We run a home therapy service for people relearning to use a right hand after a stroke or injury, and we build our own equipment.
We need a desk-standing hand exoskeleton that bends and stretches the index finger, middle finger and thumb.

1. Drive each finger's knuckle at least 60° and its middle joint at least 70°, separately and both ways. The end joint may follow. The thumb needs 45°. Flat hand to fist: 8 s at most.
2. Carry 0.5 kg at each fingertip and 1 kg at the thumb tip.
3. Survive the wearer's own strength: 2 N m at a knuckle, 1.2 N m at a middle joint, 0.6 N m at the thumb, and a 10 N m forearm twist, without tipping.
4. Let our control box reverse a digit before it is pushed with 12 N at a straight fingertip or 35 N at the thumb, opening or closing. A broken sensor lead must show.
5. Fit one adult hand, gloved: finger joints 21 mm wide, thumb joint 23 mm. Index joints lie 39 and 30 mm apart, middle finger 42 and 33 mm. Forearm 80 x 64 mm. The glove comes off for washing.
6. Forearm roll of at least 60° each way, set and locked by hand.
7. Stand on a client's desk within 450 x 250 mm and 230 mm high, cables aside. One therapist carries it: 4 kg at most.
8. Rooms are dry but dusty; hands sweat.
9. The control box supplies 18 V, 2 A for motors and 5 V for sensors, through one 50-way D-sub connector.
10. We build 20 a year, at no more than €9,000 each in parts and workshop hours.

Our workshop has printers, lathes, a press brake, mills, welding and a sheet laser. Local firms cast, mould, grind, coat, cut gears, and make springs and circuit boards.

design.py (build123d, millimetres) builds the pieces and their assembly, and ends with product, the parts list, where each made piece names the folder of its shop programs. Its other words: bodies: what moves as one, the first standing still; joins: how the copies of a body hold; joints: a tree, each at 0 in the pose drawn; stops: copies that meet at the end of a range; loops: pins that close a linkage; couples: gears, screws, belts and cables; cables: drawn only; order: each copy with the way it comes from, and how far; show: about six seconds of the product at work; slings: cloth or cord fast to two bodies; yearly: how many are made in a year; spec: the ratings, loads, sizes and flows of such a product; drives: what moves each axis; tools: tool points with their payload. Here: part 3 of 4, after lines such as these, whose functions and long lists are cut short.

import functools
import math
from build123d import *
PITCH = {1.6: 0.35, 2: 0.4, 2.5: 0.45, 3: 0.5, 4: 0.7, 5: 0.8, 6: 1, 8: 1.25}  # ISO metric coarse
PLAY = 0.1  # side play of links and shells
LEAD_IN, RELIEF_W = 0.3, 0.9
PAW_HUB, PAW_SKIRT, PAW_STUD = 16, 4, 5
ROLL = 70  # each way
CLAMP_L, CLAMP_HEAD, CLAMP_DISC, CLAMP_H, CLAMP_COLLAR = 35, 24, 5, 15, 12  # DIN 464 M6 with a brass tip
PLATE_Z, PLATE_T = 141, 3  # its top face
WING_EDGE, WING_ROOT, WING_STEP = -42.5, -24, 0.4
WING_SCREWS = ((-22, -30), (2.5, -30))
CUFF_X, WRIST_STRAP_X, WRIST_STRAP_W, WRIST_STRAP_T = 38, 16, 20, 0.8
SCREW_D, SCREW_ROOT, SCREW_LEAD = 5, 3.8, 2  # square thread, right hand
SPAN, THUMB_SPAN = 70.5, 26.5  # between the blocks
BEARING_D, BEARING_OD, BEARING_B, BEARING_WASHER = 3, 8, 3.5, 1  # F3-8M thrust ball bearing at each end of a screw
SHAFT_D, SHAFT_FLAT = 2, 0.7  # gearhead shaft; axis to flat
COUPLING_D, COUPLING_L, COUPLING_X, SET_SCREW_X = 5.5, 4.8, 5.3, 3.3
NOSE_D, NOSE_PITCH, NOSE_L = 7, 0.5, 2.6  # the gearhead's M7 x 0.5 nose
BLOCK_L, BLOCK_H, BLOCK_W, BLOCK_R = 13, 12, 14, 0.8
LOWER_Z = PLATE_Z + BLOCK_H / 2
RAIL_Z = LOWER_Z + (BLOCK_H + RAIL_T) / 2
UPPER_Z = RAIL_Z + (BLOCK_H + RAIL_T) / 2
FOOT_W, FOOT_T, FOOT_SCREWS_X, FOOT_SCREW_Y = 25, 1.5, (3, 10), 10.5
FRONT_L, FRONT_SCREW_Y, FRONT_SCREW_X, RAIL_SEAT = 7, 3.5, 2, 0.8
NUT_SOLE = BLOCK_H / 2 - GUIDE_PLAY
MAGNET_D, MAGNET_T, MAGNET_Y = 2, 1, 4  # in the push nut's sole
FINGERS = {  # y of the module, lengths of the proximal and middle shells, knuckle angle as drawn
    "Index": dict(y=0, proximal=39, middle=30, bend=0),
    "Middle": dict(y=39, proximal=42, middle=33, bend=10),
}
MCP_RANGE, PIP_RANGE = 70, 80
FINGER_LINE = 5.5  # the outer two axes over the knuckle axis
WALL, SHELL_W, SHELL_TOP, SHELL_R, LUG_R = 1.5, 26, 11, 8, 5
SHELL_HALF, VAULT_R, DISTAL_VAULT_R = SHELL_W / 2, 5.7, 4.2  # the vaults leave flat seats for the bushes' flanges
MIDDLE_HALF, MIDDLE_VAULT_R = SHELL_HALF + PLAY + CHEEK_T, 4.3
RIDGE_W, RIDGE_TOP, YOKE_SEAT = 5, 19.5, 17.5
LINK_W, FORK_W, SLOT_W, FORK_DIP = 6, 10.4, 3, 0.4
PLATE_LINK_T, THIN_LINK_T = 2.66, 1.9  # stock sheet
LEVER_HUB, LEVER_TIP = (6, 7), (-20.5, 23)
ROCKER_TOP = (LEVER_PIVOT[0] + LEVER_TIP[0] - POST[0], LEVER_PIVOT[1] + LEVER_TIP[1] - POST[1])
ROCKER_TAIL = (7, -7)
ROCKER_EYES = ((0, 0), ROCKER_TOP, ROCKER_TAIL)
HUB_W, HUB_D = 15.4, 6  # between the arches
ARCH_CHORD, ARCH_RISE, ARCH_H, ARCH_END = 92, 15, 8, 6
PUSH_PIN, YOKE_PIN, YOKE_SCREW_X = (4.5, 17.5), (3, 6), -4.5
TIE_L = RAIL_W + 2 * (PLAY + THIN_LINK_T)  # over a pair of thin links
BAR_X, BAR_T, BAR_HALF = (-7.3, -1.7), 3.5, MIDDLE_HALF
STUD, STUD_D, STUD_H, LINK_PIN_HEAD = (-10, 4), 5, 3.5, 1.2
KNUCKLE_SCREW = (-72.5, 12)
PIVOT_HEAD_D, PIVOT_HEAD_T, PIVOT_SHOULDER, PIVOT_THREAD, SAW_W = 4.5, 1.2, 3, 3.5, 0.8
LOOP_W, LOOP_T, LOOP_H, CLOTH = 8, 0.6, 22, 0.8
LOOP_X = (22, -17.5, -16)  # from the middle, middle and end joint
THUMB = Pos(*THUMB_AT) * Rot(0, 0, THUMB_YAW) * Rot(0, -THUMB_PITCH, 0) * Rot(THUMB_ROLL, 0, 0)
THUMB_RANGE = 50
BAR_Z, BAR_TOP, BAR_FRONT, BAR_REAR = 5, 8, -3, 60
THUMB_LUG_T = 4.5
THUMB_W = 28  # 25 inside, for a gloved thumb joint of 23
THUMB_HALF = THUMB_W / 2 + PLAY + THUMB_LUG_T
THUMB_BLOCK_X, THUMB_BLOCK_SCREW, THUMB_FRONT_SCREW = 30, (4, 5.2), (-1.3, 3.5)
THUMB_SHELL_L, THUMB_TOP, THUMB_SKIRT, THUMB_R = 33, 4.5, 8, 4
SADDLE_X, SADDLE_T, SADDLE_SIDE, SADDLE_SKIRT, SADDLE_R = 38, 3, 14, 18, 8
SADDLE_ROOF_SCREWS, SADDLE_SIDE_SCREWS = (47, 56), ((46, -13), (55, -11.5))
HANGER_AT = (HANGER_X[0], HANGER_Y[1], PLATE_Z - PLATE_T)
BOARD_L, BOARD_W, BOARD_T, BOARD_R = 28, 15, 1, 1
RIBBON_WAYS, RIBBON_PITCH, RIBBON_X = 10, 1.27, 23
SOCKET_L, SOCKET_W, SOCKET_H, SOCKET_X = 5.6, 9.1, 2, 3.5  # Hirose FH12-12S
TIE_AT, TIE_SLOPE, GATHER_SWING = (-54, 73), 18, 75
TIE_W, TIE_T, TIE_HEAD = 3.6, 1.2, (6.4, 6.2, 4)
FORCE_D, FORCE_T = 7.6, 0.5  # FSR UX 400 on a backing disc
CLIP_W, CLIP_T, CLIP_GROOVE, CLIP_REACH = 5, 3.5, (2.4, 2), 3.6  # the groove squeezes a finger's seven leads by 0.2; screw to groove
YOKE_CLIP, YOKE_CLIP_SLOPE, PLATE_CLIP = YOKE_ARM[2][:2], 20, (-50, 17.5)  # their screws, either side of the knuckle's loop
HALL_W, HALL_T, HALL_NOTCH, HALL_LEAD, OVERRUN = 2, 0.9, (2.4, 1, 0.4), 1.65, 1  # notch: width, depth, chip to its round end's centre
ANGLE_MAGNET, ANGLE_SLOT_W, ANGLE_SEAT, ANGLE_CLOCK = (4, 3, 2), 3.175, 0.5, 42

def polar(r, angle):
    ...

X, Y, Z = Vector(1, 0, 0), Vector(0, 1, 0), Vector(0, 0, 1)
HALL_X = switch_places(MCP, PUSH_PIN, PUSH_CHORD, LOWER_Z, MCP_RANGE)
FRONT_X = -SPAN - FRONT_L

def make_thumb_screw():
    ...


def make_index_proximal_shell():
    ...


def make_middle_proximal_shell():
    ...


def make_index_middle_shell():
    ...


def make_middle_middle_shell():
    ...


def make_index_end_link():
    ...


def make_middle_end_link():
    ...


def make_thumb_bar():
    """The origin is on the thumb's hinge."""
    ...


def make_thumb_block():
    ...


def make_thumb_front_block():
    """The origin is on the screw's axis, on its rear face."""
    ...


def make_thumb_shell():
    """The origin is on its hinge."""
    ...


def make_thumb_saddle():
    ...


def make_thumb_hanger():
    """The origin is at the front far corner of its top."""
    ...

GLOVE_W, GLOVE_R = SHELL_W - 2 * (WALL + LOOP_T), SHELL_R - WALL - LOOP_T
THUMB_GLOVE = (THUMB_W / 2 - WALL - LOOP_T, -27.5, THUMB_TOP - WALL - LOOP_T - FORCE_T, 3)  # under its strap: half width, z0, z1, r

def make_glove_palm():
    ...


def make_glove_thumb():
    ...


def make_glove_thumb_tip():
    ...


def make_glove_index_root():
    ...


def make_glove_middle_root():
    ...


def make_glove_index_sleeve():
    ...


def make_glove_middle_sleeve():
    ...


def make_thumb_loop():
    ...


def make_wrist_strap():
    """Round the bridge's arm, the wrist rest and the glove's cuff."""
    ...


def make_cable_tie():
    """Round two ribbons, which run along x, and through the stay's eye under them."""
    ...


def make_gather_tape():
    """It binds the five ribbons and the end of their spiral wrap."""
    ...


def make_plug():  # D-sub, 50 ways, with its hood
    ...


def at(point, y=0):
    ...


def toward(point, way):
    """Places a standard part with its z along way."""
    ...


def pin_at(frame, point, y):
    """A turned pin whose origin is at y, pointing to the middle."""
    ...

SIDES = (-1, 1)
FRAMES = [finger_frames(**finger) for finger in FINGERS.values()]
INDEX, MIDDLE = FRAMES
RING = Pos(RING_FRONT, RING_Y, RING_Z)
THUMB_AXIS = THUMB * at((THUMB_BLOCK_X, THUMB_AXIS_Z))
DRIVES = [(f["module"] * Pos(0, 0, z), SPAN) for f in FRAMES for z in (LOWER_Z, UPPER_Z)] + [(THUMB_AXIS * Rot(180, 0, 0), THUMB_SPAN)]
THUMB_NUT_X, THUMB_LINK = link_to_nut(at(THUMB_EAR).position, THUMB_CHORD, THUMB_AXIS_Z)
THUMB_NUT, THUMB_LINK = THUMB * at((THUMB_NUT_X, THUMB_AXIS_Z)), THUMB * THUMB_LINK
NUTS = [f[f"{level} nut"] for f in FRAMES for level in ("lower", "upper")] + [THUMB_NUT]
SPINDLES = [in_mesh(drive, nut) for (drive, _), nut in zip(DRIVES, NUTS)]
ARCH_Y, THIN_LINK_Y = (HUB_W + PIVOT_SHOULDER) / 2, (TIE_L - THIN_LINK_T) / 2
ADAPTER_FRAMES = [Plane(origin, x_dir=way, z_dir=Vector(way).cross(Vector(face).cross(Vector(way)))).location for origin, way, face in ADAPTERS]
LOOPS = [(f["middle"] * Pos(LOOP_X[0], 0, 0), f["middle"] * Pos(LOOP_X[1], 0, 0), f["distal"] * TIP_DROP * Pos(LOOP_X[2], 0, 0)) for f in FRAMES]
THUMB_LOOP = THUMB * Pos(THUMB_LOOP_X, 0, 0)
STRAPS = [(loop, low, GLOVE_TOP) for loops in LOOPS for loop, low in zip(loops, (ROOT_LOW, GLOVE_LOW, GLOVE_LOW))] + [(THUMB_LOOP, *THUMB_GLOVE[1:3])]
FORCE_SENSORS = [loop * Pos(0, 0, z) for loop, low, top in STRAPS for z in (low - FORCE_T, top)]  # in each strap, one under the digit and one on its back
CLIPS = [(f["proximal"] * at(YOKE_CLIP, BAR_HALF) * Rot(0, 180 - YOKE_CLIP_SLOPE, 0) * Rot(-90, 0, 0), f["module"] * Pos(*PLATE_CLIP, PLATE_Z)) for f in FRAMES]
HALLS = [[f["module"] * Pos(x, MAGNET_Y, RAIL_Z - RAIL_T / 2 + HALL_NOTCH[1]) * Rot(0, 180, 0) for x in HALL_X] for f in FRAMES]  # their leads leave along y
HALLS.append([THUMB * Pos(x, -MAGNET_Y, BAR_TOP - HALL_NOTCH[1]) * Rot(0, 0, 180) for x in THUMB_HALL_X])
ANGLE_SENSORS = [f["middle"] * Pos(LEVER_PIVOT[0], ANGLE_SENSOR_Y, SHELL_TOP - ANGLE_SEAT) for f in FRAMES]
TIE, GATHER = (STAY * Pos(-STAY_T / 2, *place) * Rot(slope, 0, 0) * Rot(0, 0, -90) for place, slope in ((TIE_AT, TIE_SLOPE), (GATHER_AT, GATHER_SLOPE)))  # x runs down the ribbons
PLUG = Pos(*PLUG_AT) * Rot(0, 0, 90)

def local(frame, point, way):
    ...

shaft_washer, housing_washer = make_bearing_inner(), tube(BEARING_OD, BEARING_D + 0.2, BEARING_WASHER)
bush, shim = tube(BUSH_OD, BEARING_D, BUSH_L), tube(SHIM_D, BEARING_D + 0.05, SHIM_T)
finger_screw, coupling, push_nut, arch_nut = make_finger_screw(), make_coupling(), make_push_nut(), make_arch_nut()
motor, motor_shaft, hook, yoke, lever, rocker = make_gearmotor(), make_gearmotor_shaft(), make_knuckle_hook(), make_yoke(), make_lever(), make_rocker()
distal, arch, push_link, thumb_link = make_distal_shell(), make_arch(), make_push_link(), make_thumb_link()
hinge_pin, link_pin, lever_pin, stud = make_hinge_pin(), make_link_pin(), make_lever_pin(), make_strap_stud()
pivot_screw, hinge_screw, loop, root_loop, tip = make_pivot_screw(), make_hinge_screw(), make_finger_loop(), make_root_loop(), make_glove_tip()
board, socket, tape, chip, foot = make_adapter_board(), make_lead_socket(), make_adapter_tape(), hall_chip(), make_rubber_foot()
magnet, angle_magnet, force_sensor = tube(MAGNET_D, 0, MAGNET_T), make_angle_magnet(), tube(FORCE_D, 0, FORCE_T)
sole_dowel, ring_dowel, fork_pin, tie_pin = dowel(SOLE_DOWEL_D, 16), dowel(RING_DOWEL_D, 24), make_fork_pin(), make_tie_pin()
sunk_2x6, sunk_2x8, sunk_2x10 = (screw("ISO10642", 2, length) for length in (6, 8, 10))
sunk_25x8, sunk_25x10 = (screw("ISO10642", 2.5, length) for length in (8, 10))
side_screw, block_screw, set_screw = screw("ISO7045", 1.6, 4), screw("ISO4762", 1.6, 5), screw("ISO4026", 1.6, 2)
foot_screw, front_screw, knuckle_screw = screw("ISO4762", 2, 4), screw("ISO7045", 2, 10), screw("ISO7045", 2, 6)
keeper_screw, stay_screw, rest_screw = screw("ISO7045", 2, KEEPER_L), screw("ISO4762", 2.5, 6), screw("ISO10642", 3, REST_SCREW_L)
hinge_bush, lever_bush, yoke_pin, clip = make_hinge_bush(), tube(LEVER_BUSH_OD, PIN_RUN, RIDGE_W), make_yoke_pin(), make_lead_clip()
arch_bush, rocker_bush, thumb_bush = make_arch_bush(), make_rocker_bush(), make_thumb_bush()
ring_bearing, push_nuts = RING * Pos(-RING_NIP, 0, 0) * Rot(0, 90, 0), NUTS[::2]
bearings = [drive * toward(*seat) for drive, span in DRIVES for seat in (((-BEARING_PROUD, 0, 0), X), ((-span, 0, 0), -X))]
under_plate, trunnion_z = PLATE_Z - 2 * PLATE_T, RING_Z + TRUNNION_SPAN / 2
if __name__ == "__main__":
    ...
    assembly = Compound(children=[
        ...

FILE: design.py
        *[local(f["module"], (x, s * FOOT_SCREW_Y, PLATE_Z + FOOT_T), Z) * foot_screw for f in FRAMES for s in SIDES for x in FOOT_SCREWS_X],  # Foot screw
        *[local(f["module"], (FRONT_X, s * FRONT_SCREW_Y, RAIL_Z), -X) * front_screw for f in FRAMES for s in SIDES],  # Front screw
        *[local(f["module"], (FRONT_X + FRONT_SCREW_X, s * FRONT_SCREW_Y, under_plate), -Z) * sunk_2x10 for f in FRAMES for s in SIDES],  # Strap screw
        *[local(f["module"], (KNUCKLE_SCREW[0], s * KNUCKLE_SCREW[1], PLATE_Z), Z) * knuckle_screw for f in FRAMES for s in SIDES],  # Knuckle screw
        *[spindle * finger_screw for spindle in SPINDLES[:-1]],  # Finger screw
        SPINDLES[-1] * make_thumb_screw(),  # Thumb screw-1
        *[place * Pos(0, 0, BEARING_B - BEARING_WASHER) * housing_washer for place in bearings],  # Bearing outer
        *[place * shaft_washer for place in bearings],  # Bearing inner
        *[place * Pos(0, 0, BEARING_B) * bush for place in bearings],  # Bush
        *[local(drive, (-span, 0, 0), X) * shim for drive, span in DRIVES],  # Shim
        *[spindle * Pos(COUPLING_X, 0, 0) * coupling for spindle in SPINDLES],  # Coupling
        *[local(spindle, (COUPLING_X + SET_SCREW_X, SHAFT_FLAT + 2, 0), Y) * set_screw for spindle in SPINDLES],  # Set screw
        *[drive * Pos(BLOCK_L, 0, 0) * motor for drive, _ in DRIVES],  # Gearmotor
        *[spindle * Pos(BLOCK_L, 0, 0) * motor_shaft for spindle in SPINDLES],  # Gearmotor shaft
        *[place * push_nut for place in push_nuts],  # Push nut
        *[f["upper nut"] * arch_nut for f in FRAMES],  # Arch nut
        *[local(place, (0, s * (TIE_L / 2 + PLAY), 0), s * Y) * keeper_screw for place in push_nuts for s in SIDES],  # Keeper screw
        *[place * Pos(0, -MAGNET_Y, -NUT_SOLE) * magnet for place in push_nuts],  # Magnet
        *[place * chip for pair in HALLS for place in pair],  # Limit sensor
        *[f["lever"] * Pos(0, FORK_W / 2 - ANGLE_SEAT, 0) * Rot(0, ANGLE_CLOCK, 0) * Rot(-90, 0, 0) * angle_magnet for f in FRAMES],  # Angle magnet
        *[place * chip for place in ANGLE_SENSORS],  # Angle sensor
        *[f["knuckle"] * hook for f in FRAMES],  # Knuckle hook
        *[f["proximal"] * yoke for f in FRAMES],  # Yoke
        *[local(f["proximal"], (YOKE_SCREW_X, 0, FINGER_LINE + SHELL_TOP - WALL), -Z) * sunk_2x6 for f in FRAMES],  # Yoke screw
        INDEX["proximal"] * make_index_proximal_shell(),  # Index proximal shell-1
        MIDDLE["proximal"] * make_middle_proximal_shell(),  # Middle proximal shell-1
        INDEX["middle"] * make_index_middle_shell(),  # Index middle shell-1
        MIDDLE["middle"] * make_middle_middle_shell(),  # Middle middle shell-1
        *[f["distal"] * distal for f in FRAMES],  # Distal shell
        *[f["lever"] * lever for f in FRAMES],  # Lever
        *[f["rocker"] * rocker for f in FRAMES],  # Rocker
        INDEX["end link"] * make_index_end_link(),  # Index end link-1
        MIDDLE["end link"] * make_middle_end_link(),  # Middle end link-1
        *[f["arch"] * Pos(0, s * ARCH_Y, 0) * arch for f in FRAMES for s in SIDES],  # Arch
        *[f["push link"] * Pos(0, s * THIN_LINK_Y, 0) * push_link for f in FRAMES for s in SIDES],  # Push link
        *[pin_at(f[joint], (0, 0), s * MIDDLE_HALF) * hinge_pin for f in FRAMES for joint in ("middle", "distal") for s in SIDES],  # Hinge pin
        *[pin_at(f["knuckle"], (0, 0), s * BAR_HALF) * hinge_pin for f in FRAMES for s in SIDES],  # Hinge pin
        *[pin_at(f["proximal"], YOKE_PIN, s * BAR_HALF) * yoke_pin for f in FRAMES for s in SIDES],  # Yoke pin
        *[pin_at(f[joint], (0, 0), s * (SHELL_HALF - WALL)) * Rot(0, 0, 180) * hinge_bush for f in FRAMES for joint in ("proximal", "middle", "distal") for s in SIDES],  # Hinge bush
        *[local(f["lever"], (0, -RIDGE_W / 2, 0), Y) * lever_bush for f in FRAMES],  # Lever bush
        *[pin_at(f["rocker"], eye, -PLATE_LINK_T / 2) * rocker_bush for f in FRAMES for eye in ROCKER_EYES],  # Rocker bush
        *[pin_at(f["arch"], (x, 0), s * (ARCH_Y + PLATE_LINK_T / 2)) * arch_bush for f in FRAMES for s in SIDES for x in (0, ARCH_CHORD)],  # Arch bush
        *[pin_at(f[part], (0, 0), -FORK_W / 2) * link_pin for f in FRAMES for part in ("rocker", "end link")],  # Link pin
        *[pin_at(f["lever"], (0, 0), -FORK_W / 2) * lever_pin for f in FRAMES],  # Lever pin
        *[pin_at(f["rocker"], eye, -LINK_W / 2) * fork_pin for f in FRAMES for eye in (ROCKER_TOP, ROCKER_TAIL)],  # Fork pin
        *[pin_at(place, (0, 0), -TIE_L / 2) * tie_pin for place in (INDEX["push link"], MIDDLE["push link"], THUMB_LINK)],  # Tie pin
        *[pin_at(f["arch"], (x, 0), s * (HUB_W / 2 + PIVOT_SHOULDER)) * pivot_screw for f in FRAMES for x in (0, ARCH_CHORD) for s in SIDES],  # Pivot screw
        *[pin_at(f["proximal"], STUD, -SHELL_HALF) * stud for f in FRAMES],  # Strap stud
        Pos(*HANGER_AT) * make_thumb_hanger(),  # Thumb hanger-1
        *[toward((*spot, PLATE_Z - WING_STEP), Z) * sunk_2x6 for spot in WING_SCREWS],  # Wing screw
        THUMB * make_thumb_saddle(),  # Thumb saddle-1
        *[local(THUMB, (x, SADDLE_SIDE - SADDLE_T, z), -Y) * sunk_25x8 for x, z in SADDLE_SIDE_SCREWS],  # Saddle screw
        THUMB * make_thumb_bar(),  # Thumb bar-1
        *[local(THUMB, (x, 0, BAR_TOP), Z) * sunk_2x6 for x in SADDLE_ROOF_SCREWS],  # Bar screw
        THUMB_AXIS * make_thumb_block(),  # Thumb block-1
        THUMB_AXIS * Pos(-THUMB_SPAN, 0, 0) * make_thumb_front_block(),  # Thumb front block-1
        *[local(THUMB, (x0 + x, s * y, BAR_Z), -Z) * block_screw for x0, (x, y) in ((THUMB_BLOCK_X, THUMB_BLOCK_SCREW), (0, THUMB_FRONT_SCREW)) for s in SIDES],  # Block screw
        THUMB * make_thumb_shell(),  # Thumb shell-1
        *[pin_at(THUMB, (0, 0), s * THUMB_W / 2) * thumb_bush for s in SIDES],  # Thumb bush
        *[pin_at(THUMB, (0, 0), s * THUMB_HALF) * hinge_screw for s in SIDES],  # Hinge screw
        *[THUMB_LINK * Pos(0, s * THIN_LINK_Y, 0) * thumb_link for s in SIDES],  # Thumb link

        Pos() * make_glove_palm(),  # Glove palm-1
        Pos() * make_glove_thumb(),  # Glove thumb-1
        Pos() * make_glove_thumb_tip(),  # Glove thumb tip-1
        INDEX["knuckle"] * make_glove_index_root(),  # Glove index root-1
        MIDDLE["knuckle"] * make_glove_middle_root(),  # Glove middle root-1
        INDEX["middle"] * make_glove_index_sleeve(),  # Glove index sleeve-1
        MIDDLE["middle"] * make_glove_middle_sleeve(),  # Glove middle sleeve-1
        *[f["distal"] * tip for f in FRAMES],  # Glove tip
        *[loops[0] * root_loop for loops in LOOPS],  # Root loop
        *[place * loop for loops in LOOPS for place in loops[1:]],  # Finger loop
        THUMB_LOOP * make_thumb_loop(),  # Thumb loop-1
        Pos(WRIST_STRAP_X, 0, 0) * make_wrist_strap(),  # Wrist strap-1
        *[place * force_sensor for place in FORCE_SENSORS],  # Force sensor
        *[place * clip for pair in CLIPS for place in pair],  # Lead clip
        *[place * Pos(0, 0, CLIP_T) * knuckle_screw for pair in CLIPS for place in pair],  # Clip screw
        *[place * board for place in ADAPTER_FRAMES],  # Adapter board
        *[place * Pos(SOCKET_X, 0, BOARD_T) * socket for place in ADAPTER_FRAMES],  # Lead socket
        *[place * tape for place in ADAPTER_FRAMES],  # Adapter tape
        TIE * make_cable_tie(),  # Cable tie-1
        GATHER * make_gather_tape(),  # Gather tape-1
        PLUG * make_plug(),  # Plug-1
    ])


# ================================================================ the product
def copies(name, *numbers):
    return [f"{name}-{k}" for k in numbers]


def first(name, count, start=0):
    return copies(name, *range(start + 1, start + count + 1))


def spot(frame, x=0, y=0, z=0):
    return [round(v, 4) for v in (frame * Pos(x, y, z)).position]


def heading(frame, x, y, z):
    return [round(v, 6) for v in (frame * Pos(x, y, z)).position - frame.position]


def made(name, material, finish, **more):
    return {name: {"folder": name.lower().replace(" ", "_"), "material": material, "finish": finish, **more}}


def thread(male, d, pitch, start, end):
    return {"male": male, "d": d, "pitch": pitch, "from": list(start), "to": list(end)}


def put(names, way=None, travel=None, **more):
    names = [names] if isinstance(names, str) else names
    return {"put": names, **({"from": list(way), "travel": travel} if way is not None else {}), **more}


def group(name, *steps):
    return {"group": name, "steps": list(steps)}


ALUMINIUM, STRONG_ALUMINIUM, TITANIUM = "aluminium 6061-T6", "aluminium 7075-T6", "titanium grade 2"
STAINLESS = "stainless steel 303"  # as cold-drawn bar +C800, which yields at 500 MPa
GREY = "titanium"
MOTOR = "coreless DC gear motor 10 mm, 18 V 2 W, 64:1, with magnetic encoder and flexible lead"
BEARING = "thin section bearing 100 x 116 x 8, four-point, 9.4 kN"
THRUST_BEARING = "miniature thrust ball bearing F3-8M, 3 x 8 x 3.5, 590 N static"


def glove(panel, grams):
    return {f"Glove {panel}": {"bought": f"stretch fabric glove, right hand, adult: its {panel} panel", "material": "fabric", "finish": "black fabric", "grams": grams}}


def strap(name, width, length, grams):
    return {name: {"bought": f"back-to-back hook-and-loop strap, {width} x {length}", "material": "fabric", "finish": "black fabric", "grams": grams}}


def hub_threads(x, z):
    return [thread(False, 2, PITCH[2], (x, s * HUB_W / 2, z), (x, s * (HUB_W / 2 - PIVOT_THREAD - 1.6 * PITCH[2]), z)) for s in SIDES]


pieces = {
    **made("Base", ALUMINIUM, "aluminium"),
    **made("Cable stay", "stainless steel 304", "stainless steel"),
    **made("Near bracket", ALUMINIUM, "#5a524c paint"),
    **made("Far bracket", ALUMINIUM, "#5a524c paint"),
    **made("Dust seal", "rubber NBR", "black rubber"),
    **made("Rear seal", "rubber NBR", "black rubber"),
    **made("Pad", "foam", "black foam"),
    **made("Wrist rest", "ABS", "black plastic"),
    **made("Lead clip", "ABS", "black plastic"),
    **made("Adapter board", "FR4", "green"),
    **made("Finger screw", STAINLESS, "stainless steel"),
    **made("Thumb screw", STAINLESS, "stainless steel"),
    **made("Push nut", "brass C360", "brass"),
    **made("Arch nut", "brass C360", "brass", threads=hub_threads(0, 0)),
    **made("Lever", TITANIUM, GREY, threads=hub_threads(*LEVER_HUB)),
    **made("Pivot screw", STAINLESS, "stainless steel", threads=[thread(True, 2, PITCH[2], (PIVOT_SHOULDER + RELIEF_W, 0, 0), (PIVOT_SHOULDER + PIVOT_THREAD, 0, 0))]),
    **made("Hinge screw", STAINLESS, "stainless steel", threads=[thread(True, 3, PITCH[3], (RELIEF_W, 0, 0), (THUMB_LUG_T, 0, 0))]),
    **made("Thumb bar", STRONG_ALUMINIUM, "aluminium", threads=[thread(False, 3, PITCH[3], (0, s * THUMB_HALF, 0), (0, s * (THUMB_HALF - THUMB_LUG_T), 0)) for s in SIDES]),
    "Rubber foot": {"bought": "rubber suction foot 50 mm with M4 x 5 stud, holds 50 N", "material": "rubber NBR", "finish": "black rubber", "grams": 9,
                    "threads": [thread(True, 4, PITCH[4], (0, 0, 0), (PAW_STUD, 0, 0))]},
    "Sole screw": {"bought": "ISO4762 M6x20"},
    "Sole dowel": {"bought": "ISO2338 4x16"},
    "Stop pin": {"bought": "ISO2338 5x16"},
    "Ring screw": {"bought": "ISO4762 M5x16", "finish": "blackened steel"},
    "Ring dowel": {"bought": "ISO2338 5x24"},
    "Retainer screw": {"bought": "ISO7380 M3x8", "finish": "stainless steel"},
    "Inner screw": {"bought": "ISO10642 M2x8", "finish": "stainless steel"},
    "Bridge screw": {"bought": "ISO4762 M2.5x14", "finish": "stainless steel"},
    "Stay screw": {"bought": "ISO4762 M2.5x6", "finish": "stainless steel"},
    "Rest screw": {"bought": "ISO10642 M3x12", "finish": "stainless steel"},
    "Clip screw": {"bought": "ISO7045 M2x6"},
    "Keeper screw": {"bought": "ISO7045 M2x3", "finish": "stainless steel"},
    "Plate screw": {"bought": "ISO10642 M2.5x10", "finish": "stainless steel"},
    "Side screw": {"bought": "ISO7045 M1.6x4"},
    "Foot screw": {"bought": "ISO4762 M2x4", "finish": "stainless steel"},
    "Front screw": {"bought": "ISO7045 M2x10"},
    "Strap screw": {"bought": "ISO10642 M2x10"},
    "Knuckle screw": {"bought": "ISO7045 M2x6"},
    "Yoke screw": {"bought": "ISO10642 M2x6", "finish": "stainless steel"},
    "Wing screw": {"bought": "ISO10642 M2x6", "finish": "stainless steel"},
    "Bar screw": {"bought": "ISO10642 M2x6", "finish": "stainless steel"},
    "Saddle screw": {"bought": "ISO10642 M2.5x8"},
    "Block screw": {"bought": "ISO4762 M1.6x5"},
    "Set screw": {"bought": "ISO4026 M1.6x2"},
    "Magnet": {"bought": "MAGNET 2x1"},
    "Angle magnet": {"bought": "bar magnet 4 x 3 x 2, NdFeB N35, magnetised along its length", "material": "NdFeB", "finish": "nickel", "grams": 0.18},
    "Bearing outer": {"bought": THRUST_BEARING, "material": "bearing steel", "finish": "ground steel", "grams": 0.3},
    "Bearing inner": {"bought": THRUST_BEARING, "material": "bearing steel", "finish": "ground steel", "grams": 0.6},
    "Bush": {"bought": "wrapped composite bush 3 x 4.5 x 3", "material": "mild steel strip with sintered bronze and PTFE lining", "finish": "tin-plated steel", "grams": 0.2},
    "Hinge bush": {"bought": "flanged plain bush 3 x 4.5 x 2, flange 7.5 x 0.5, plastic, 80 MPa (iglidur GFM-0304-02)", "material": "PA6-GF30", "finish": "dark grey plastic", "grams": 0.05},
    "Lever bush": {"bought": "plain bush 2.5 x 4 x 5, plastic, 80 MPa (iglidur GSM-02504-05)", "material": "PA6-GF30", "finish": "dark grey plastic", "grams": 0.05},
    "Shim": {"bought": "shim washer 3 x 4 x 0.2", "material": "stainless steel 304", "finish": "stainless steel", "grams": 0.01},
    "Ring bearing outer": {"bought": BEARING, "material": "bearing steel", "finish": "ground steel", "grams": 52.7},
    "Ring bearing inner": {"bought": BEARING, "material": "bearing steel", "finish": "ground steel", "grams": 48.9},
    "Ring bearing balls": {"bought": BEARING, "material": "steel balls in a brass cage", "finish": "brass", "grams": 14.7},
    "Clamp screw": {"bought": "knurled thumb screw M6 x 35 with brass tip, head 24", "material": STAINLESS, "finish": "stainless steel", "grams": 32,
                    "threads": [thread(True, 6, PITCH[6], (0, 0, 0), (0, 0, 3 - CLAMP_L))]},
    "Gearmotor": {"bought": MOTOR, "material": "steel", "finish": "black paint", "grams": 17, "threads": [thread(True, NOSE_D, NOSE_PITCH, (0, 0, 0), (-NOSE_L, 0, 0))]},
    "Gearmotor shaft": {"bought": MOTOR, "material": "steel", "finish": "steel", "grams": 0.2},
    "Limit sensor": {"bought": "linear Hall sensor 5 V, 40 mT, 2 x 2, potted on a three-core lead", "material": "epoxy", "finish": "black plastic", "grams": 0.01},
    "Angle sensor": {"bought": "linear Hall sensor 5 V, 170 mT, 2 x 2, potted on a three-core lead", "material": "epoxy", "finish": "black plastic", "grams": 0.01},
    "Force sensor": {"bought": "force-sensing resistor 7.6 mm, 0.5 to 150 N, on a backing disc, with a two-core lead and 10 kohm across its tail", "material": "PET", "finish": "black plastic", "grams": 0.1},
    "Lead socket": {"bought": "flexible lead socket, 12 ways, 0.5 mm pitch, Hirose FH12-12S", "material": "LCP", "finish": "#e6dfc4 plastic", "grams": 0.2},
    "Adapter tape": {"bought": "PVC insulating tape, red, 22 wide", "material": "PVC", "finish": "#e02a2e plastic", "grams": 0.4, "flexible": True},
    "Gather tape": {"bought": "PVC insulating tape, red, 16 wide", "material": "PVC", "finish": "#e02a2e plastic", "grams": 0.8, "flexible": True},
    "Cable tie": {"bought": "cable tie 3.6 x 140, nylon, 180 N", "material": "PA66", "finish": "#d8d8d4 plastic", "grams": 0.3, "flexible": True},
    "Plug": {"bought": "D-sub plug, 50 ways, 3 A a pin, with hood", "material": "ABS", "finish": "grey plastic", "grams": 35},
    **strap("Root loop", LOOP_W, 150, 0.6), **strap("Finger loop", LOOP_W, 125, 0.5), **strap("Thumb loop", LOOP_W, 150, 0.6), **strap("Wrist strap", WRIST_STRAP_W, 250, 2.5),
    **glove("palm", 12), **glove("thumb", 1.2), **glove("thumb tip", 2), **glove("index root", 1.3), **glove("middle root", 1.3),
    **glove("index sleeve", 0.8), **glove("middle sleeve", 0.8), **glove("tip", 0.9),
}
for name in ("Outer ring", "Inner ring", "Outer retainer", "Inner retainer", "Wrist bridge", "Hand plate", "Upper block", "Lower block", "Front block",
             "Thumb block", "Thumb front block", "Thumb saddle", "Thumb hanger"):
    pieces |= made(name, ALUMINIUM, "aluminium")
for name in ("Rail", "Index proximal shell", "Middle proximal shell", "Index middle shell", "Middle middle shell", "Distal shell", "Thumb shell"):
    pieces |= made(name, STRONG_ALUMINIUM, "aluminium")
for name in ("Knuckle hook", "Yoke", "Rocker", "Index end link", "Middle end link", "Arch", "Push link", "Thumb link"):
    pieces |= made(name, TITANIUM, GREY)
for name in ("Coupling", "Hinge pin", "Yoke pin", "Link pin", "Lever pin", "Fork pin", "Tie pin", "Strap stud"):
    pieces |= made(name, STAINLESS, "stainless steel")
for name in ("Arch bush", "Rocker bush", "Thumb bush"):
    pieces |= made(name, "phosphor bronze", "bronze")

# The adapters hang between their leads and the tied ribbons, and roll with the hand.
bodies = {
    "stand": ["Base-1"],
    "gather": ["Gather tape-1"],
    "hand": ["Inner ring-1", "Ring bearing inner-1", "Inner retainer-1", "Wrist bridge-1", "Hand plate-1", "Wrist rest-1", "Pad-1", "Glove palm-1", "Glove thumb-1",
             "Thumb hanger-1", "Thumb saddle-1", "Thumb bar-1", "Thumb block-1", "Thumb front block-1", "Cable stay-1", "Cable tie-1", "Wrist strap-1",
             *(c for name, count in {"Inner screw": 3, "Bridge screw": 4, "Plate screw": 4, "Upper block": 2, "Lower block": 2, "Rail": 2, "Front block": 2, "Side screw": 16,
                                     "Foot screw": 8, "Front screw": 4, "Strap screw": 4, "Knuckle screw": 4, "Bearing outer": 10, "Bush": 10, "Gearmotor": 5, "Limit sensor": 6, "Knuckle hook": 2,
                                     "Wing screw": 2, "Saddle screw": 2, "Bar screw": 2, "Block screw": 4, "Hinge screw": 2, "Stay screw": 2, "Rest screw": 2,
                                     "Adapter board": 5, "Lead socket": 5, "Adapter tape": 5}.items() for c in first(name, count))],
}
joints = [{"name": "forearm roll", "type": "hinge", "on": "stand", "moves": "hand", "at": spot(RING), "axis": [1, 0, 0], "range": [-ROLL, ROLL], "holds_by": ["Clamp screw-1", "Inner ring-1"]},
          {"name": "gather", "type": "hinge", "on": "hand", "moves": "gather", "at": spot(Pos((TIE.position + GATHER.position) / 2)), "axis": [1, 0, 0], "range": [-GATHER_SWING, GATHER_SWING], "slack": True}]
# The pivot, hinge, keeper, yoke and set screws and the gearheads' noses go in with medium thread locker
joins = [["Stop pin-1", "Outer ring-1", "press"], ["Dust seal-1", "Outer retainer-1", "glue"], ["Rear seal-1", "Outer ring-1", "glue"], ["Pad-1", "Wrist rest-1", "glue"], ["Glove thumb-1", "Glove palm-1", "sew"],
         ["Wrist strap-1", "Wrist bridge-1", "tie"], ["Wrist strap-1", "Glove palm-1", "tie"], ["Cable tie-1", "Cable stay-1", "tie"],
         *([pin, "Base-1", "press"] for pin in first("Sole dowel", 2)), *([pin, "Outer ring-1", "press"] for pin in first("Ring dowel", 2)),
         *([f"Lead socket-{k}", f"Adapter board-{k}", "solder"] for k in range(1, 6)), *([f"Adapter tape-{k}", f"Adapter board-{k}", "glue"] for k in range(1, 6))]
loops, couples, slings, drives, tools, finger_steps = [], [], [], [], [], []


def hinge(name, on, moves, frame, axis, **more):
    joints.append({"name": name, "type": "hinge", "on": on, "moves": moves, "at": spot(frame), "axis": axis, **more})


def screw_drive(k, name, shaft, nut, blocks, travel):
    """Gearmotor k turns its screw between two blocks, and the nut slides."""
    frame, along_screw = DRIVES[k - 1][0], heading(DRIVES[k - 1][0], 1, 0, 0)
    outers, inners, bushes = (first(part, 2, 2 * k - 2) for part in ("Bearing outer", "Bearing inner", "Bush"))
    bodies[f"{name} screw"] = [shaft, f"Coupling-{k}", f"Gearmotor shaft-{k}", f"Set screw-{k}", f"Shim-{k}", *inners]
    bodies[f"{name} nut"] = [nut]
    hinge(f"{name} screw", "hand", f"{name} screw", frame, along_screw)
    joints.append({"name": f"{name} slide", "type": "slide", "on": "hand", "moves": f"{name} nut", "at": spot(frame), "axis": [-v for v in along_screw]})
    couples.append({"follows": f"{name} screw", "drive": f"{name} slide", "ratio": 360 / SCREW_LEAD, "between": [shaft, nut]})
    joins.extend([bush, block, "press"] for bush, block in zip(bushes, blocks))
    back, ahead, magnet = along_screw, [-v for v in along_screw], []
    if k % 2:  # a push nut
        bodies[f"{name} nut"] += [f"Magnet-{k // 2 + 1}", *first("Keeper screw", 2, k - 1)]
        joins.append([f"Magnet-{k // 2 + 1}", nut, "glue"])
        magnet = [put(f"Magnet-{k // 2 + 1}", heading(NUTS[k - 1], 0, 0, -1), 5)]
    spindle = group(f"{name} spindle", put(shaft), put(nut, ahead, travel, lead=SCREW_LEAD, at=spot(frame)), *magnet,
                    put([outers[0], inners[0]], back, 12), put(f"Shim-{k}", ahead, 8), put([outers[1], inners[1]], ahead, 8))
    motor = group(f"{name} motor", put([f"Gearmotor-{k}", f"Gearmotor shaft-{k}"]), put(f"Coupling-{k}", ahead, 6), put(f"Set screw-{k}", heading(SPINDLES[k - 1], 0, 1, 0), 5))
    return [spindle, put(f"@{name} spindle", ahead, DRIVES[k - 1][1] + 15)], [motor, put(f"@{name} motor", back, 12)]


NEAR, FAR, UP, DOWN, AHEAD, BACK = (0, -1, 0), (0, 1, 0), (0, 0, 1), (0, 0, -1), (-1, 0, 0), (1, 0, 0)
FLEX = [0, -1, 0]
for i, ((title, size), f) in enumerate(zip(FINGERS.items(), FRAMES)):
    name, k = title.lower(), i + 1
    proximal, middle, distal, end = f"{title} proximal shell-1", f"{title} middle shell-1", f"Distal shell-{k}", f"{title} end link-1"
    arches, pushers, fork_pins = first("Arch", 2, 2 * i), first("Push link", 2, 2 * i), first("Fork pin", 2, 2 * i)
    hinge_pins, knuckle_pins, pivots = first("Hinge pin", 4, 4 * i), first("Hinge pin", 2, 8 + 2 * i), first("Pivot screw", 4, 4 * i)
    link_pins, yoke_pins, keepers, halls, clips, clip_screws = (first(part, 2, 2 * i) for part in ("Link pin", "Yoke pin", "Keeper screw", "Limit sensor", "Lead clip", "Clip screw"))
    sensors, hinge_bushes = first("Force sensor", 6, 6 * i), first("Hinge bush", 6, 6 * i)
    rocker_bushes, arch_bushes = first("Rocker bush", 3, 3 * i), first("Arch bush", 4, 4 * i)
    straps, side_screws, bushes = [f"Root loop-{k}", *first("Finger loop", 2, 2 * i)], first("Side screw", 8, 8 * i), first("Bush", 4, 4 * i)
    root, sleeve, tip = f"Glove {name} root-1", f"Glove {name} sleeve-1", f"Glove tip-{k}"
    lower_spindle, lower_motor = screw_drive(2 * k - 1, f"{name} lower", f"Finger screw-{2 * k - 1}", f"Push nut-{k}", (f"Lower block-{k}", f"Front block-{k}"), 40)
    upper_spindle, upper_motor = screw_drive(2 * k, f"{name} upper", f"Finger screw-{2 * k}", f"Arch nut-{k}", (f"Upper block-{k}", f"Front block-{k}"), 65)
    bodies["hand"] += [*knuckle_pins, clips[1], clip_screws[1]]
    bodies[f"{name} upper nut"] += pivots[2:]
    bodies |= {
        f"{name} proximal": [proximal, f"Yoke-{k}", f"Yoke screw-{k}", f"Strap stud-{k}", *yoke_pins, *hinge_bushes[:4], f"Lever bush-{k}", f"Angle sensor-{k}",
                             clips[0], clip_screws[0], straps[0], *sensors[:2], root],
        f"{name} middle": [middle, *hinge_pins, link_pins[0], straps[1], *sensors[2:4], sleeve],
        f"{name} distal": [distal, link_pins[1], *hinge_bushes[4:], straps[2], *sensors[4:], tip],
        f"{name} lever": [f"Lever-{k}", f"Lever pin-{k}", f"Angle magnet-{k}", fork_pins[0], *pivots[:2]],
        f"{name} rocker": [f"Rocker-{k}", *rocker_bushes],
        f"{name} end link": [end, fork_pins[1]],
        f"{name} near arch": [arches[0], *arch_bushes[:2]],
        f"{name} far arch": [arches[1], *arch_bushes[2:]],
        f"{name} push links": [*pushers, f"Tie pin-{k}"],
    }
    hinge(f"{name} MCP", "hand", f"{name} proximal", f["proximal"], FLEX, range=[-size["bend"], MCP_RANGE - size["bend"]], after={f"{name} PIP": 0})
    hinge(f"{name} PIP", f"{name} proximal", f"{name} middle", f["middle"], FLEX, range=[0, PIP_RANGE], after={f"{name} MCP": 0})
    hinge(f"{name} DIP", f"{name} middle", f"{name} distal", f["distal"], FLEX)
    hinge(f"{name} lever", f"{name} proximal", f"{name} lever", f["lever"], FLEX)
    hinge(f"{name} rocker", f"{name} middle", f"{name} rocker", f["rocker"], FLEX)
    hinge(f"{name} end link", f"{name} distal", f"{name} end link", f["end link"], FLEX)
    hinge(f"{name} push links", f"{name} proximal", f"{name} push links", f["push link"], FLEX)
    for s, side in zip(SIDES, ("near", "far")):
        hinge(f"{name} {side} arch", f"{name} lever", f"{name} {side} arch", f["arch"] * Pos(0, s * ARCH_Y, 0), FLEX)
        loops.append({"between": [f"{name} {side} arch", f"{name} upper nut"], "at": spot(f["upper nut"], y=s * ARCH_Y), "axis": FLEX})
    loops += [{"between": [f"{name} push links", f"{name} lower nut"], "at": spot(f["lower nut"]), "axis": FLEX},
              {"between": [f"{name} lever", f"{name} rocker"], "at": spot(f["rocker"] * at(ROCKER_TOP)), "axis": FLEX},
              {"between": [f"{name} end link", f"{name} rocker"], "at": spot(f["rocker"] * at(ROCKER_TAIL)), "axis": FLEX}]
    # 1.5 mN m at 12 800 rpm give 70 mN m after the gearhead, and 100 N at 6.7 mm/s at a nut; up to 48 N it makes 8.3 mm/s. The lower nut takes
    # 12 N for each newton at a straight fingertip, which so gives 8 N. The upper nut travels with the knuckle too, 7.9 mm/s for its 15 degrees a second.
    drives += [{"joint": f"{name} MCP", "by": [f"Gearmotor-{2 * k - 1}", f"Gearmotor shaft-{2 * k - 1}"], "rated": 0.7, "peak": 1.0, "speed": 15},
               {"joint": f"{name} PIP", "by": [f"Gearmotor-{2 * k}", f"Gearmotor shaft-{2 * k}"], "rated": 0.45, "peak": 0.6, "speed": 35, "with": f"{name} MCP"}]
    tools.append({"on": distal, "at": spot(f["distal"], LOOP_X[2], 0, 0), "payload_kg": 0.5})
    joins += [*([pin, middle, "press"] for pin in (*hinge_pins, link_pins[0])), *([pin, f"Knuckle hook-{k}", "press"] for pin in knuckle_pins),
              *([pin, part, "press"] for pin in yoke_pins for part in (f"Yoke-{k}", proximal)), [f"Strap stud-{k}", proximal, "press"],
              [f"Lever pin-{k}", f"Lever-{k}", "press"], [link_pins[1], distal, "press"], [fork_pins[0], f"Lever-{k}", "press"], [fork_pins[1], end, "press"],
              *([f"Tie pin-{k}", link, "press"] for link in pushers), *([hall, f"Rail-{k}", "glue"] for hall in halls),
              *([bush, proximal, "press"] for bush in (*hinge_bushes[:4], f"Lever bush-{k}")), *([bush, distal, "press"] for bush in hinge_bushes[4:]),
              *([bush, f"Rocker-{k}", "press"] for bush in rocker_bushes), *([bush, arches[n // 2], "press"] for n, bush in enumerate(arch_bushes)),
              [f"Angle magnet-{k}", f"Lever-{k}", "glue"], [f"Angle sensor-{k}", proximal, "glue"], *([sensor, straps[n // 2], "glue"] for n, sensor in enumerate(sensors)),
              *([loop, shell, "tie"] for loop, shell in zip(straps, (proximal, middle, distal))), *([loop, panel, "tie"] for loop, panel in zip(straps, (root, sleeve, tip)))]
    slings += [[root, "hand", f"{name} proximal"], [sleeve, f"{name} proximal", f"{name} middle"], [tip, f"{name} middle", f"{name} distal"]]
    up, down, ahead = (heading(f["proximal"], *way) for way in (UP, DOWN, AHEAD))
    bushings = [put(bush, path=[[0, -4 * s, 0], [20 * v for v in down]]) for bush, s in zip(hinge_bushes, SIDES * 3)]
    finger_steps += [
        group(f"{name} drive", put(f"Upper block-{k}"), put(f"Rail-{k}", DOWN, 12), put(f"Lower block-{k}", DOWN, 6), put(side_screws[:4], NEAR, 6), put(side_screws[4:], FAR, 6),
              put(bushes[::2], AHEAD, 8), put(halls, DOWN, 4), *lower_motor, *upper_motor, *lower_spindle, *upper_spindle,
              group(f"{name} front", put(f"Front block-{k}"), put(bushes[1::2], BACK, 8)), put(f"@{name} front", AHEAD, 8), put(first("Front screw", 2, 2 * i), AHEAD, 12)),
        group(f"{name} finger", put(proximal), *bushings[:4], put(f"Lever bush-{k}", NEAR, 16), put(f"Strap stud-{k}", NEAR, 4), put(f"Angle sensor-{k}", up, 4),
              put(f"Yoke-{k}", up, 25), put(f"Yoke screw-{k}", down, 20), put(yoke_pins[0], NEAR, 6), put(yoke_pins[1], FAR, 6),
              put(middle, ahead, 15), put(hinge_pins[0], NEAR, 5), put(hinge_pins[1], FAR, 5),
              group(f"{name} tip", put(distal), *bushings[4:]), put(f"@{name} tip", ahead, 15), put(hinge_pins[2], NEAR, 5), put(hinge_pins[3], FAR, 5),
              group(f"{name} links", put(f"Rocker-{k}"), put(rocker_bushes, NEAR, 4), put(end, down, 12), put(fork_pins[1], NEAR, 8), put(f"Lever-{k}", up, 15), put(fork_pins[0], NEAR, 8)),
              put(f"@{name} links", up, 20), put([*link_pins, f"Lever pin-{k}"], NEAR, 14), put(f"Angle magnet-{k}", FAR, 4), put(clips[0], FAR, 4), put(clip_screws[0], FAR, 8)),
        group(f"{name} module", put(f"@{name} drive"), put(f"@{name} finger", AHEAD, 30), put(pushers[0], NEAR, 6), put(pushers[1], FAR, 6), put(f"Tie pin-{k}", NEAR, 25),
              put(keepers[1], NEAR, 6), put(keepers[0], FAR, 6), put(f"Knuckle hook-{k}", path=[[12, 0, 0], [0, 0, -40]]), put(knuckle_pins[0], NEAR, 6), put(knuckle_pins[1], FAR, 6),
              group(f"{name} near arch", put(arches[0]), put(arch_bushes[:2], NEAR, 4)), group(f"{name} far arch", put(arches[1]), put(arch_bushes[2:], FAR, 4)),
              put(f"@{name} near arch", NEAR, 6), put(f"@{name} far arch", FAR, 6), put(pivots[::2], NEAR, 8), put(pivots[1::2], FAR, 8)),
        put(f"@{name} module", path=[[-25, 0, 0], [0, 0, 60]]), put(first("Foot screw", 4, 4 * i), UP, 35),
        *(put(screw_copy, path=[[0, 0, 7], [0, 2 * s, 0], [0, 0, 40]]) for screw_copy, s in zip(first("Knuckle screw", 2, 2 * i), SIDES)), put(first("Strap screw", 2, 2 * i), DOWN, 12),
    ]

thumb_spindle, thumb_motor = screw_drive(5, "thumb", "Thumb screw-1", "Push nut-3", ("Thumb block-1", "Thumb front block-1"), 28)
THUMB_FLEX = heading(THUMB, 0, -1, 0)
bodies |= {"thumb": ["Thumb shell-1", *first("Thumb bush", 2), "Thumb loop-1", *copies("Force sensor", 13, 14), "Glove thumb tip-1"], "thumb links": [*first("Thumb link", 2), "Tie pin-3"]}
hinge("thumb", "hand", "thumb", THUMB, THUMB_FLEX, range=[0, THUMB_RANGE])
hinge("thumb links", "thumb", "thumb links", THUMB_LINK, THUMB_FLEX)
loops.append({"between": ["thumb links", "thumb nut"], "at": spot(THUMB_NUT), "axis": THUMB_FLEX})
drives.append({"joint": "thumb", "by": ["Gearmotor-5", "Gearmotor shaft-5"], "rated": 0.55, "peak": 0.8, "speed": 30})
tools.append({"on": "Thumb shell-1", "at": spot(THUMB, 5 - THUMB_SHELL_L, 0, 0), "payload_kg": 1})
joins += [["Thumb loop-1", "Thumb shell-1", "tie"], ["Thumb loop-1", "Glove thumb tip-1", "tie"], *([sensor, "Thumb loop-1", "glue"] for sensor in copies("Force sensor", 13, 14)),
          *(["Tie pin-3", link, "press"] for link in first("Thumb link", 2)), *([hall, "Thumb bar-1", "glue"] for hall in copies("Limit sensor", 5, 6)),
          *([bush, "Thumb shell-1", "press"] for bush in first("Thumb bush", 2))]
slings.append(["Glove thumb tip-1", "hand", "thumb"])
T_NEAR, T_FAR, T_UP, T_DOWN, T_AHEAD, T_BACK = (heading(THUMB, *way) for way in (NEAR, FAR, UP, DOWN, AHEAD, BACK))

order = [
    put("Base-1"), put(first("Sole dowel", 2), UP, 12),
    group("ring", put("Outer ring-1"), put("Rear seal-1", BACK, 40), put("Inner ring-1", BACK, 50), put(["Ring bearing outer-1", "Ring bearing inner-1", "Ring bearing balls-1"], AHEAD, 12), put("Stop pin-1", NEAR, 20),
          put("Inner retainer-1", AHEAD, 8), put(first("Inner screw", 3), AHEAD, 10), put("Outer retainer-1", AHEAD, 8), put(first("Retainer screw", 4), AHEAD, 10), put("Dust seal-1", AHEAD, 5),
          put("Near bracket-1", NEAR, 10), put("Far bracket-1", FAR, 10), put("Ring dowel-1", NEAR, 28), put("Ring dowel-2", FAR, 28), put("Ring screw-1", NEAR, 28), put("Ring screw-2", FAR, 28),
          put("Clamp screw-1", FAR, 36)),
    put("@ring", UP, 12), put(first("Sole screw", 4), DOWN, 30), put(first("Rubber foot", 4), DOWN, 8),
    put("Wrist bridge-1", AHEAD, 10), put(first("Bridge screw", 4), AHEAD, 16), put("Cable stay-1", AHEAD, 5), put(first("Stay screw", 2), AHEAD, 8),
    put("Wrist rest-1", DOWN, 10), put(first("Rest screw", 2), UP, 14),
    group("hand unit", put("Hand plate-1"), *finger_steps,
          group("thumb module", put("Thumb saddle-1"), put("Thumb hanger-1", T_FAR, 10), put(first("Saddle screw", 2), T_NEAR, 10),
                group("thumb drive", put("Thumb bar-1"), put(copies("Limit sensor", 5, 6), T_UP, 4),
                      group("thumb blocks", put("Thumb block-1"), put("Bush-9", T_AHEAD, 8), *thumb_spindle,
                            group("thumb front", put("Thumb front block-1"), put("Bush-10", T_BACK, 8)), put("@thumb front", T_AHEAD, 8)),
                      put("@thumb blocks", T_UP, 10), put(first("Block screw", 4), T_DOWN, 14)),
                put("@thumb drive", T_UP, 10), put(first("Bar screw", 2), T_UP, 8), *thumb_motor,
                group("thumb shell", put("Thumb shell-1"), put("Thumb bush-1", T_NEAR, 4), put("Thumb bush-2", T_FAR, 4)),
                put("@thumb shell", T_AHEAD, 12), put("Hinge screw-1", T_NEAR, 8), put("Hinge screw-2", T_FAR, 8),
                put("Thumb link-1", T_NEAR, 6), put("Thumb link-2", T_FAR, 6), put("Tie pin-3", T_NEAR, 20), put("Keeper screw-5", T_NEAR, 6), put("Keeper screw-6", T_FAR, 6)),
          put("@thumb module", DOWN, 20), put(first("Wing screw", 2), UP, 8)),
    put("@hand unit", AHEAD, 130), put(first("Plate screw", 4), DOWN, 12), put("Pad-1", path=[[0, 0, -0.5], [0, 90, 0]]),
    put([*first("Root loop", 2), *first("Finger loop", 4), "Thumb loop-1"], in_place="threaded"),
    *(put(f"Force sensor-{k}", path=[heading(frame, *move) for move in ((0, 0, 4 if k % 2 else -4), (-LOOP_W - 1, 0, 0), (0, 0, -40))]) for k, frame in enumerate(FORCE_SENSORS, 1)),
    put(copies("Lead clip", 2, 4), UP, 40), put(copies("Clip screw", 2, 4), UP, 40),
    # The glove comes whole, on the wearer's hand, and is laid into the open straps from below
    group("glove", put("Glove palm-1"), put("Glove thumb-1", in_place="threaded"), put("Glove thumb tip-1", T_AHEAD, 10),
          *(put(panels, AHEAD, 10) for panels in (["Glove index root-1", "Glove middle root-1"], ["Glove index sleeve-1", "Glove middle sleeve-1"], first("Glove tip", 2)))),
    put("@glove", in_place="threaded"), put("Wrist strap-1", in_place="wound"),
    *(step for k, frame in enumerate(ADAPTER_FRAMES, 1) for step in (
        group(f"adapter {k}", put(f"Adapter board-{k}"), put(f"Lead socket-{k}", heading(frame, *UP), 5), put(f"Adapter tape-{k}", in_place="wound")),
        put(f"@adapter {k}", UP if k < 5 else NEAR, 40))),
    put("Cable tie-1", in_place="threaded"), put("Gather tape-1", in_place="wound"), put("Plug-1", UP, 20),
]


def station(body, point, way, width=Y):
    """A place on a cable: the frame's x runs along it and its y lies across it."""
    return body, Plane(tuple(point), x_dir=way, z_dir=Vector(way).cross(Vector(width))).location


def cable(d, finish, stations, aside=0):
    return {"d": d, "finish": finish, "through": [[body, spot(frame, y=aside), heading(frame, *BACK)] for body, frame in stations]}


def shifted(stations, y, z=0):
    return [(body, frame * Pos(0, y, z)) for body, frame in stations]


def on_hand(ways):
    return [station("hand", *row) for row in ways]


# From each motor to its adapter, and from there to the tape: place, way, the way of its width
LEAD_WAYS = (
    (((61, -3.5, 150.5), (0, -1, 0.6), -X), ((44, -16, 163), (-1, -0.3, 0.4), -Y), ((18, -18, 170), (-1, 0, -0.1), -Y), ((3, -24, 161), (-0.3, -0.6, -1), (-0.3, -1, 0.2))),
    (((61, -4.5, 162), (0, -1, -0.3), -X), ((44, -21, 160), (-1, -0.3, 0.2), -Y), ((11, -29, 171), (-1, -0.2, 0), -Y), ((4, -34, 166), (0, -0.5, -1), -Y)),
    (((59, 43, 150), (0, 1, 0.8), X), ((56, 48, 162), (-0.2, 0, 1), X), ((55, 40, 171), (0, -1, 0), X), ((57, 20, 171.5), (0.3, -1, 0.2), X)),
    (((62, 43, 166.5), (0, 0.5, 1), X), ((62, 39, 174), (0, -1, 0.3), X), ((64, 19, 176), (0, -1, 0.1), X)),
    (((22, -31, 127), (0.3, 0.5, -0.8), (-0.8, -0.2, -0.6)), ((31, -27, 98), (0.1, 0.05, -1), Y), ((31, -20, 60), (0, -0.1, -1), X), ((29, -29, 45), (0, -1, 0), X), ((28, -42, 55), (0.2, -0.3, 1), X)),
)
THROUGH_TIE = [[(spot(TIE, x, 0, side * RIBBON_PITCH / 2), heading(TIE, *BACK), X) for x in (-TIE_W, TIE_W)] for side in SIDES]
RIBBON_WAYS_TO_TAPE = (
    (((47, -56, 145), (1, 0.2, 0.7), (0, 0.4, 0.9)),),
    (((57, -59, 159), (0.7, -1, -0.2), (1, 0.7, 0)),),
    *THROUGH_TIE,
    (((50, -53, 120), (0.3, -0.1, 1), (-0.7, 0.7, 0.3)), ((58, -59, 149), (0.3, -0.7, 0.7), -X)),
)
BUNDLE_LAYERS = (-1, 0, 1, 2, -2)
BUNDLE_WAY = ((65, -105, 120), (72, -116, 90), (80, -129, 53), (91, -163, 14), (97, -200, 6.5), (112, -242, 6.5), (152, -260, 6.5), (192, -233, 7))
SENSOR_WIRE, SENSOR_TAIL, TAIL_X, WIRE_BEND, CLEAR_OF_FINGER = 0.8, 0.3, 7, 3.3, MIDDLE_HALF + 2
LOOM = [polar(SENSOR_WIRE, 60 * n) for n in range(6)]  # a finger's six force leads lie round its angle sensor's
KNUCKLE_LOOP = ((-83, 157, 90), (-72, 170, 0), (-61, 155, -90))  # x, z, slope
TIP_LOOP = (((-33, 6, -14), (-1, 0.2, 0.1)), ((-52, 12, -8), (0, 1, 0)), ((-30, CLEAR_OF_FINGER + 3, -5), (1, 0, 0.1)))  # ahead of the middle finger
THUMB_WAY = (("thumb", (-3, -22, -8), (1, 0, 0.6)), ("hand", (29, -22, 5), BACK), ("hand", (58, -22, 6), BACK), ("hand", (84, -10, 11), BACK))
ADAPTER_STRAPS = ((0,), (2, 1), (3,), (5, 4), (6,))  # whose force sensors each adapter takes


def switch_wire(k, n):
    """From limit sensor n of screw k along its rail or bar."""
    chip = HALLS[k // 2][n] * Pos(0, HALL_W / 2, HALL_T / 2)
    if k == 4:
        y = -THUMB_HALF - 1.5 + n * SENSOR_WIRE
        return [*(("hand", chip * Pos(0, out, 0) * Rot(0, 0, 90)) for out in (0, THUMB_HALF - MAGNET_Y - 2)),
                *(("hand", THUMB * Pos(x, y, BAR_TOP)) for x in (29, 58)), ("hand", THUMB * Pos(84, n - 7.5, 12))]
    y, z = FRAMES[k // 2]["module"].position.Y, RAIL_Z - 1 + n
    return [("hand", chip * Rot(0, 0, 135)), *(station("hand", (x, y + out, z), X) for x, out in ((HALL_X[n] + 4, 6.5), (-10, 6.2), (-1, 9.5), (15, 9.5), (44, 8)))]


def finger_body(i, link):
    return f"{list(FINGERS)[i].lower()} {link}"


def over_knuckle(i):
    """From the far side of finger i through the yoke's clip, a free loop and the plate's clip to the rear of the drive."""
    f, (yoke_clip, plate_clip) = FRAMES[i], (clip * Pos(0, -CLIP_REACH, CLIP_GROOVE[1] / 2) for clip in CLIPS[i])
    moving = [f["proximal"] * Pos(-15, CLEAR_OF_FINGER, 15) * Rot(0, -YOKE_CLIP_SLOPE, 0) * Rot(-90, 0, 0), *(yoke_clip * Rot(0, 0, 180) * Pos(side * CLIP_W / 2, 0, 0) for side in SIDES)]
    loop = [f["module"] * Pos(x, CLEAR_OF_FINGER, z) * Rot(0, -slope, 0) * Rot(twist, 0, 0) for (x, z, slope), twist in zip(KNUCKLE_LOOP, (-70, -45, -20))]
    fixed = [*(plate_clip * Pos(side * CLIP_W / 2, 0, 0) for side in SIDES), *(f["module"] * Pos(x, CLEAR_OF_FINGER, z) for x, z in ((-22, (LOWER_Z, UPPER_Z)[i]), (36, 156)))]
    return [*((finger_body(i, "proximal"), frame) for frame in moving), *(("hand", frame) for frame in loop + fixed)]


def force_wires(n):
    """Of strap n: the upper sensor's flat tail, which lies round the glove, and the leads of the lower and the upper sensor."""
    (frame, low, top), (i, link) = STRAPS[n], divmod(n, 3)
    thumb, links = i == len(FINGERS), ("proximal", "middle", "distal")
    body, side, half, r = ("thumb", -1, THUMB_GLOVE[0], THUMB_GLOVE[3]) if thumb else (finger_body(i, links[link]), 1, GLOVE_W / 2, GLOVE_R)
    out, gap = (1 if link == 1 else -1), FORCE_T / 2

    def by_glove(y, z, way, x=TAIL_X, width=BACK):
        return station(body, spot(frame, out * x, side * y, z), heading(frame, *way), heading(frame, *width))

    tail = [by_glove(0, top + gap, out * X, FORCE_D / 2, FAR), by_glove(half - r, top + gap, side * Y), *(by_glove(half + gap, z, DOWN) for z in (top - r, low + WIRE_BEND - SENSOR_WIRE))]
    way, loom = [by_glove(half + gap + WIRE_BEND, low - SENSOR_WIRE, side * Y), by_glove(half + gap + 2 * WIRE_BEND, low + WIRE_BEND, UP)], []
    if thumb:
        way += [station(on, spot(THUMB, *point), heading(THUMB, *ahead), T_DOWN) for on, point, ahead in THUMB_WAY]
    else:  # the leads cross the outer two joints on their axes
        loom = [*((finger_body(i, joint), FRAMES[i][joint] * Pos(0, CLEAR_OF_FINGER, 0) * Rot(-90, 0, 0)) for joint in links[link:0:-1]), *over_knuckle(i)]
    if body == "middle distal":
        way = [station(body, spot(MIDDLE["distal"], *point), heading(MIDDLE["distal"], *ahead), Z) for point, ahead in TIP_LOOP]
    starts = (by_glove(0, low - SENSOR_WIRE / 2, out * X, FORCE_D / 2, FAR), tail[-1])
    return tail, [[start, *shifted(way, lay * SENSOR_WIRE / 2), *shifted(loom, *place)] for start, lay, place in zip(starts, SIDES, LOOM[2 * link:])]
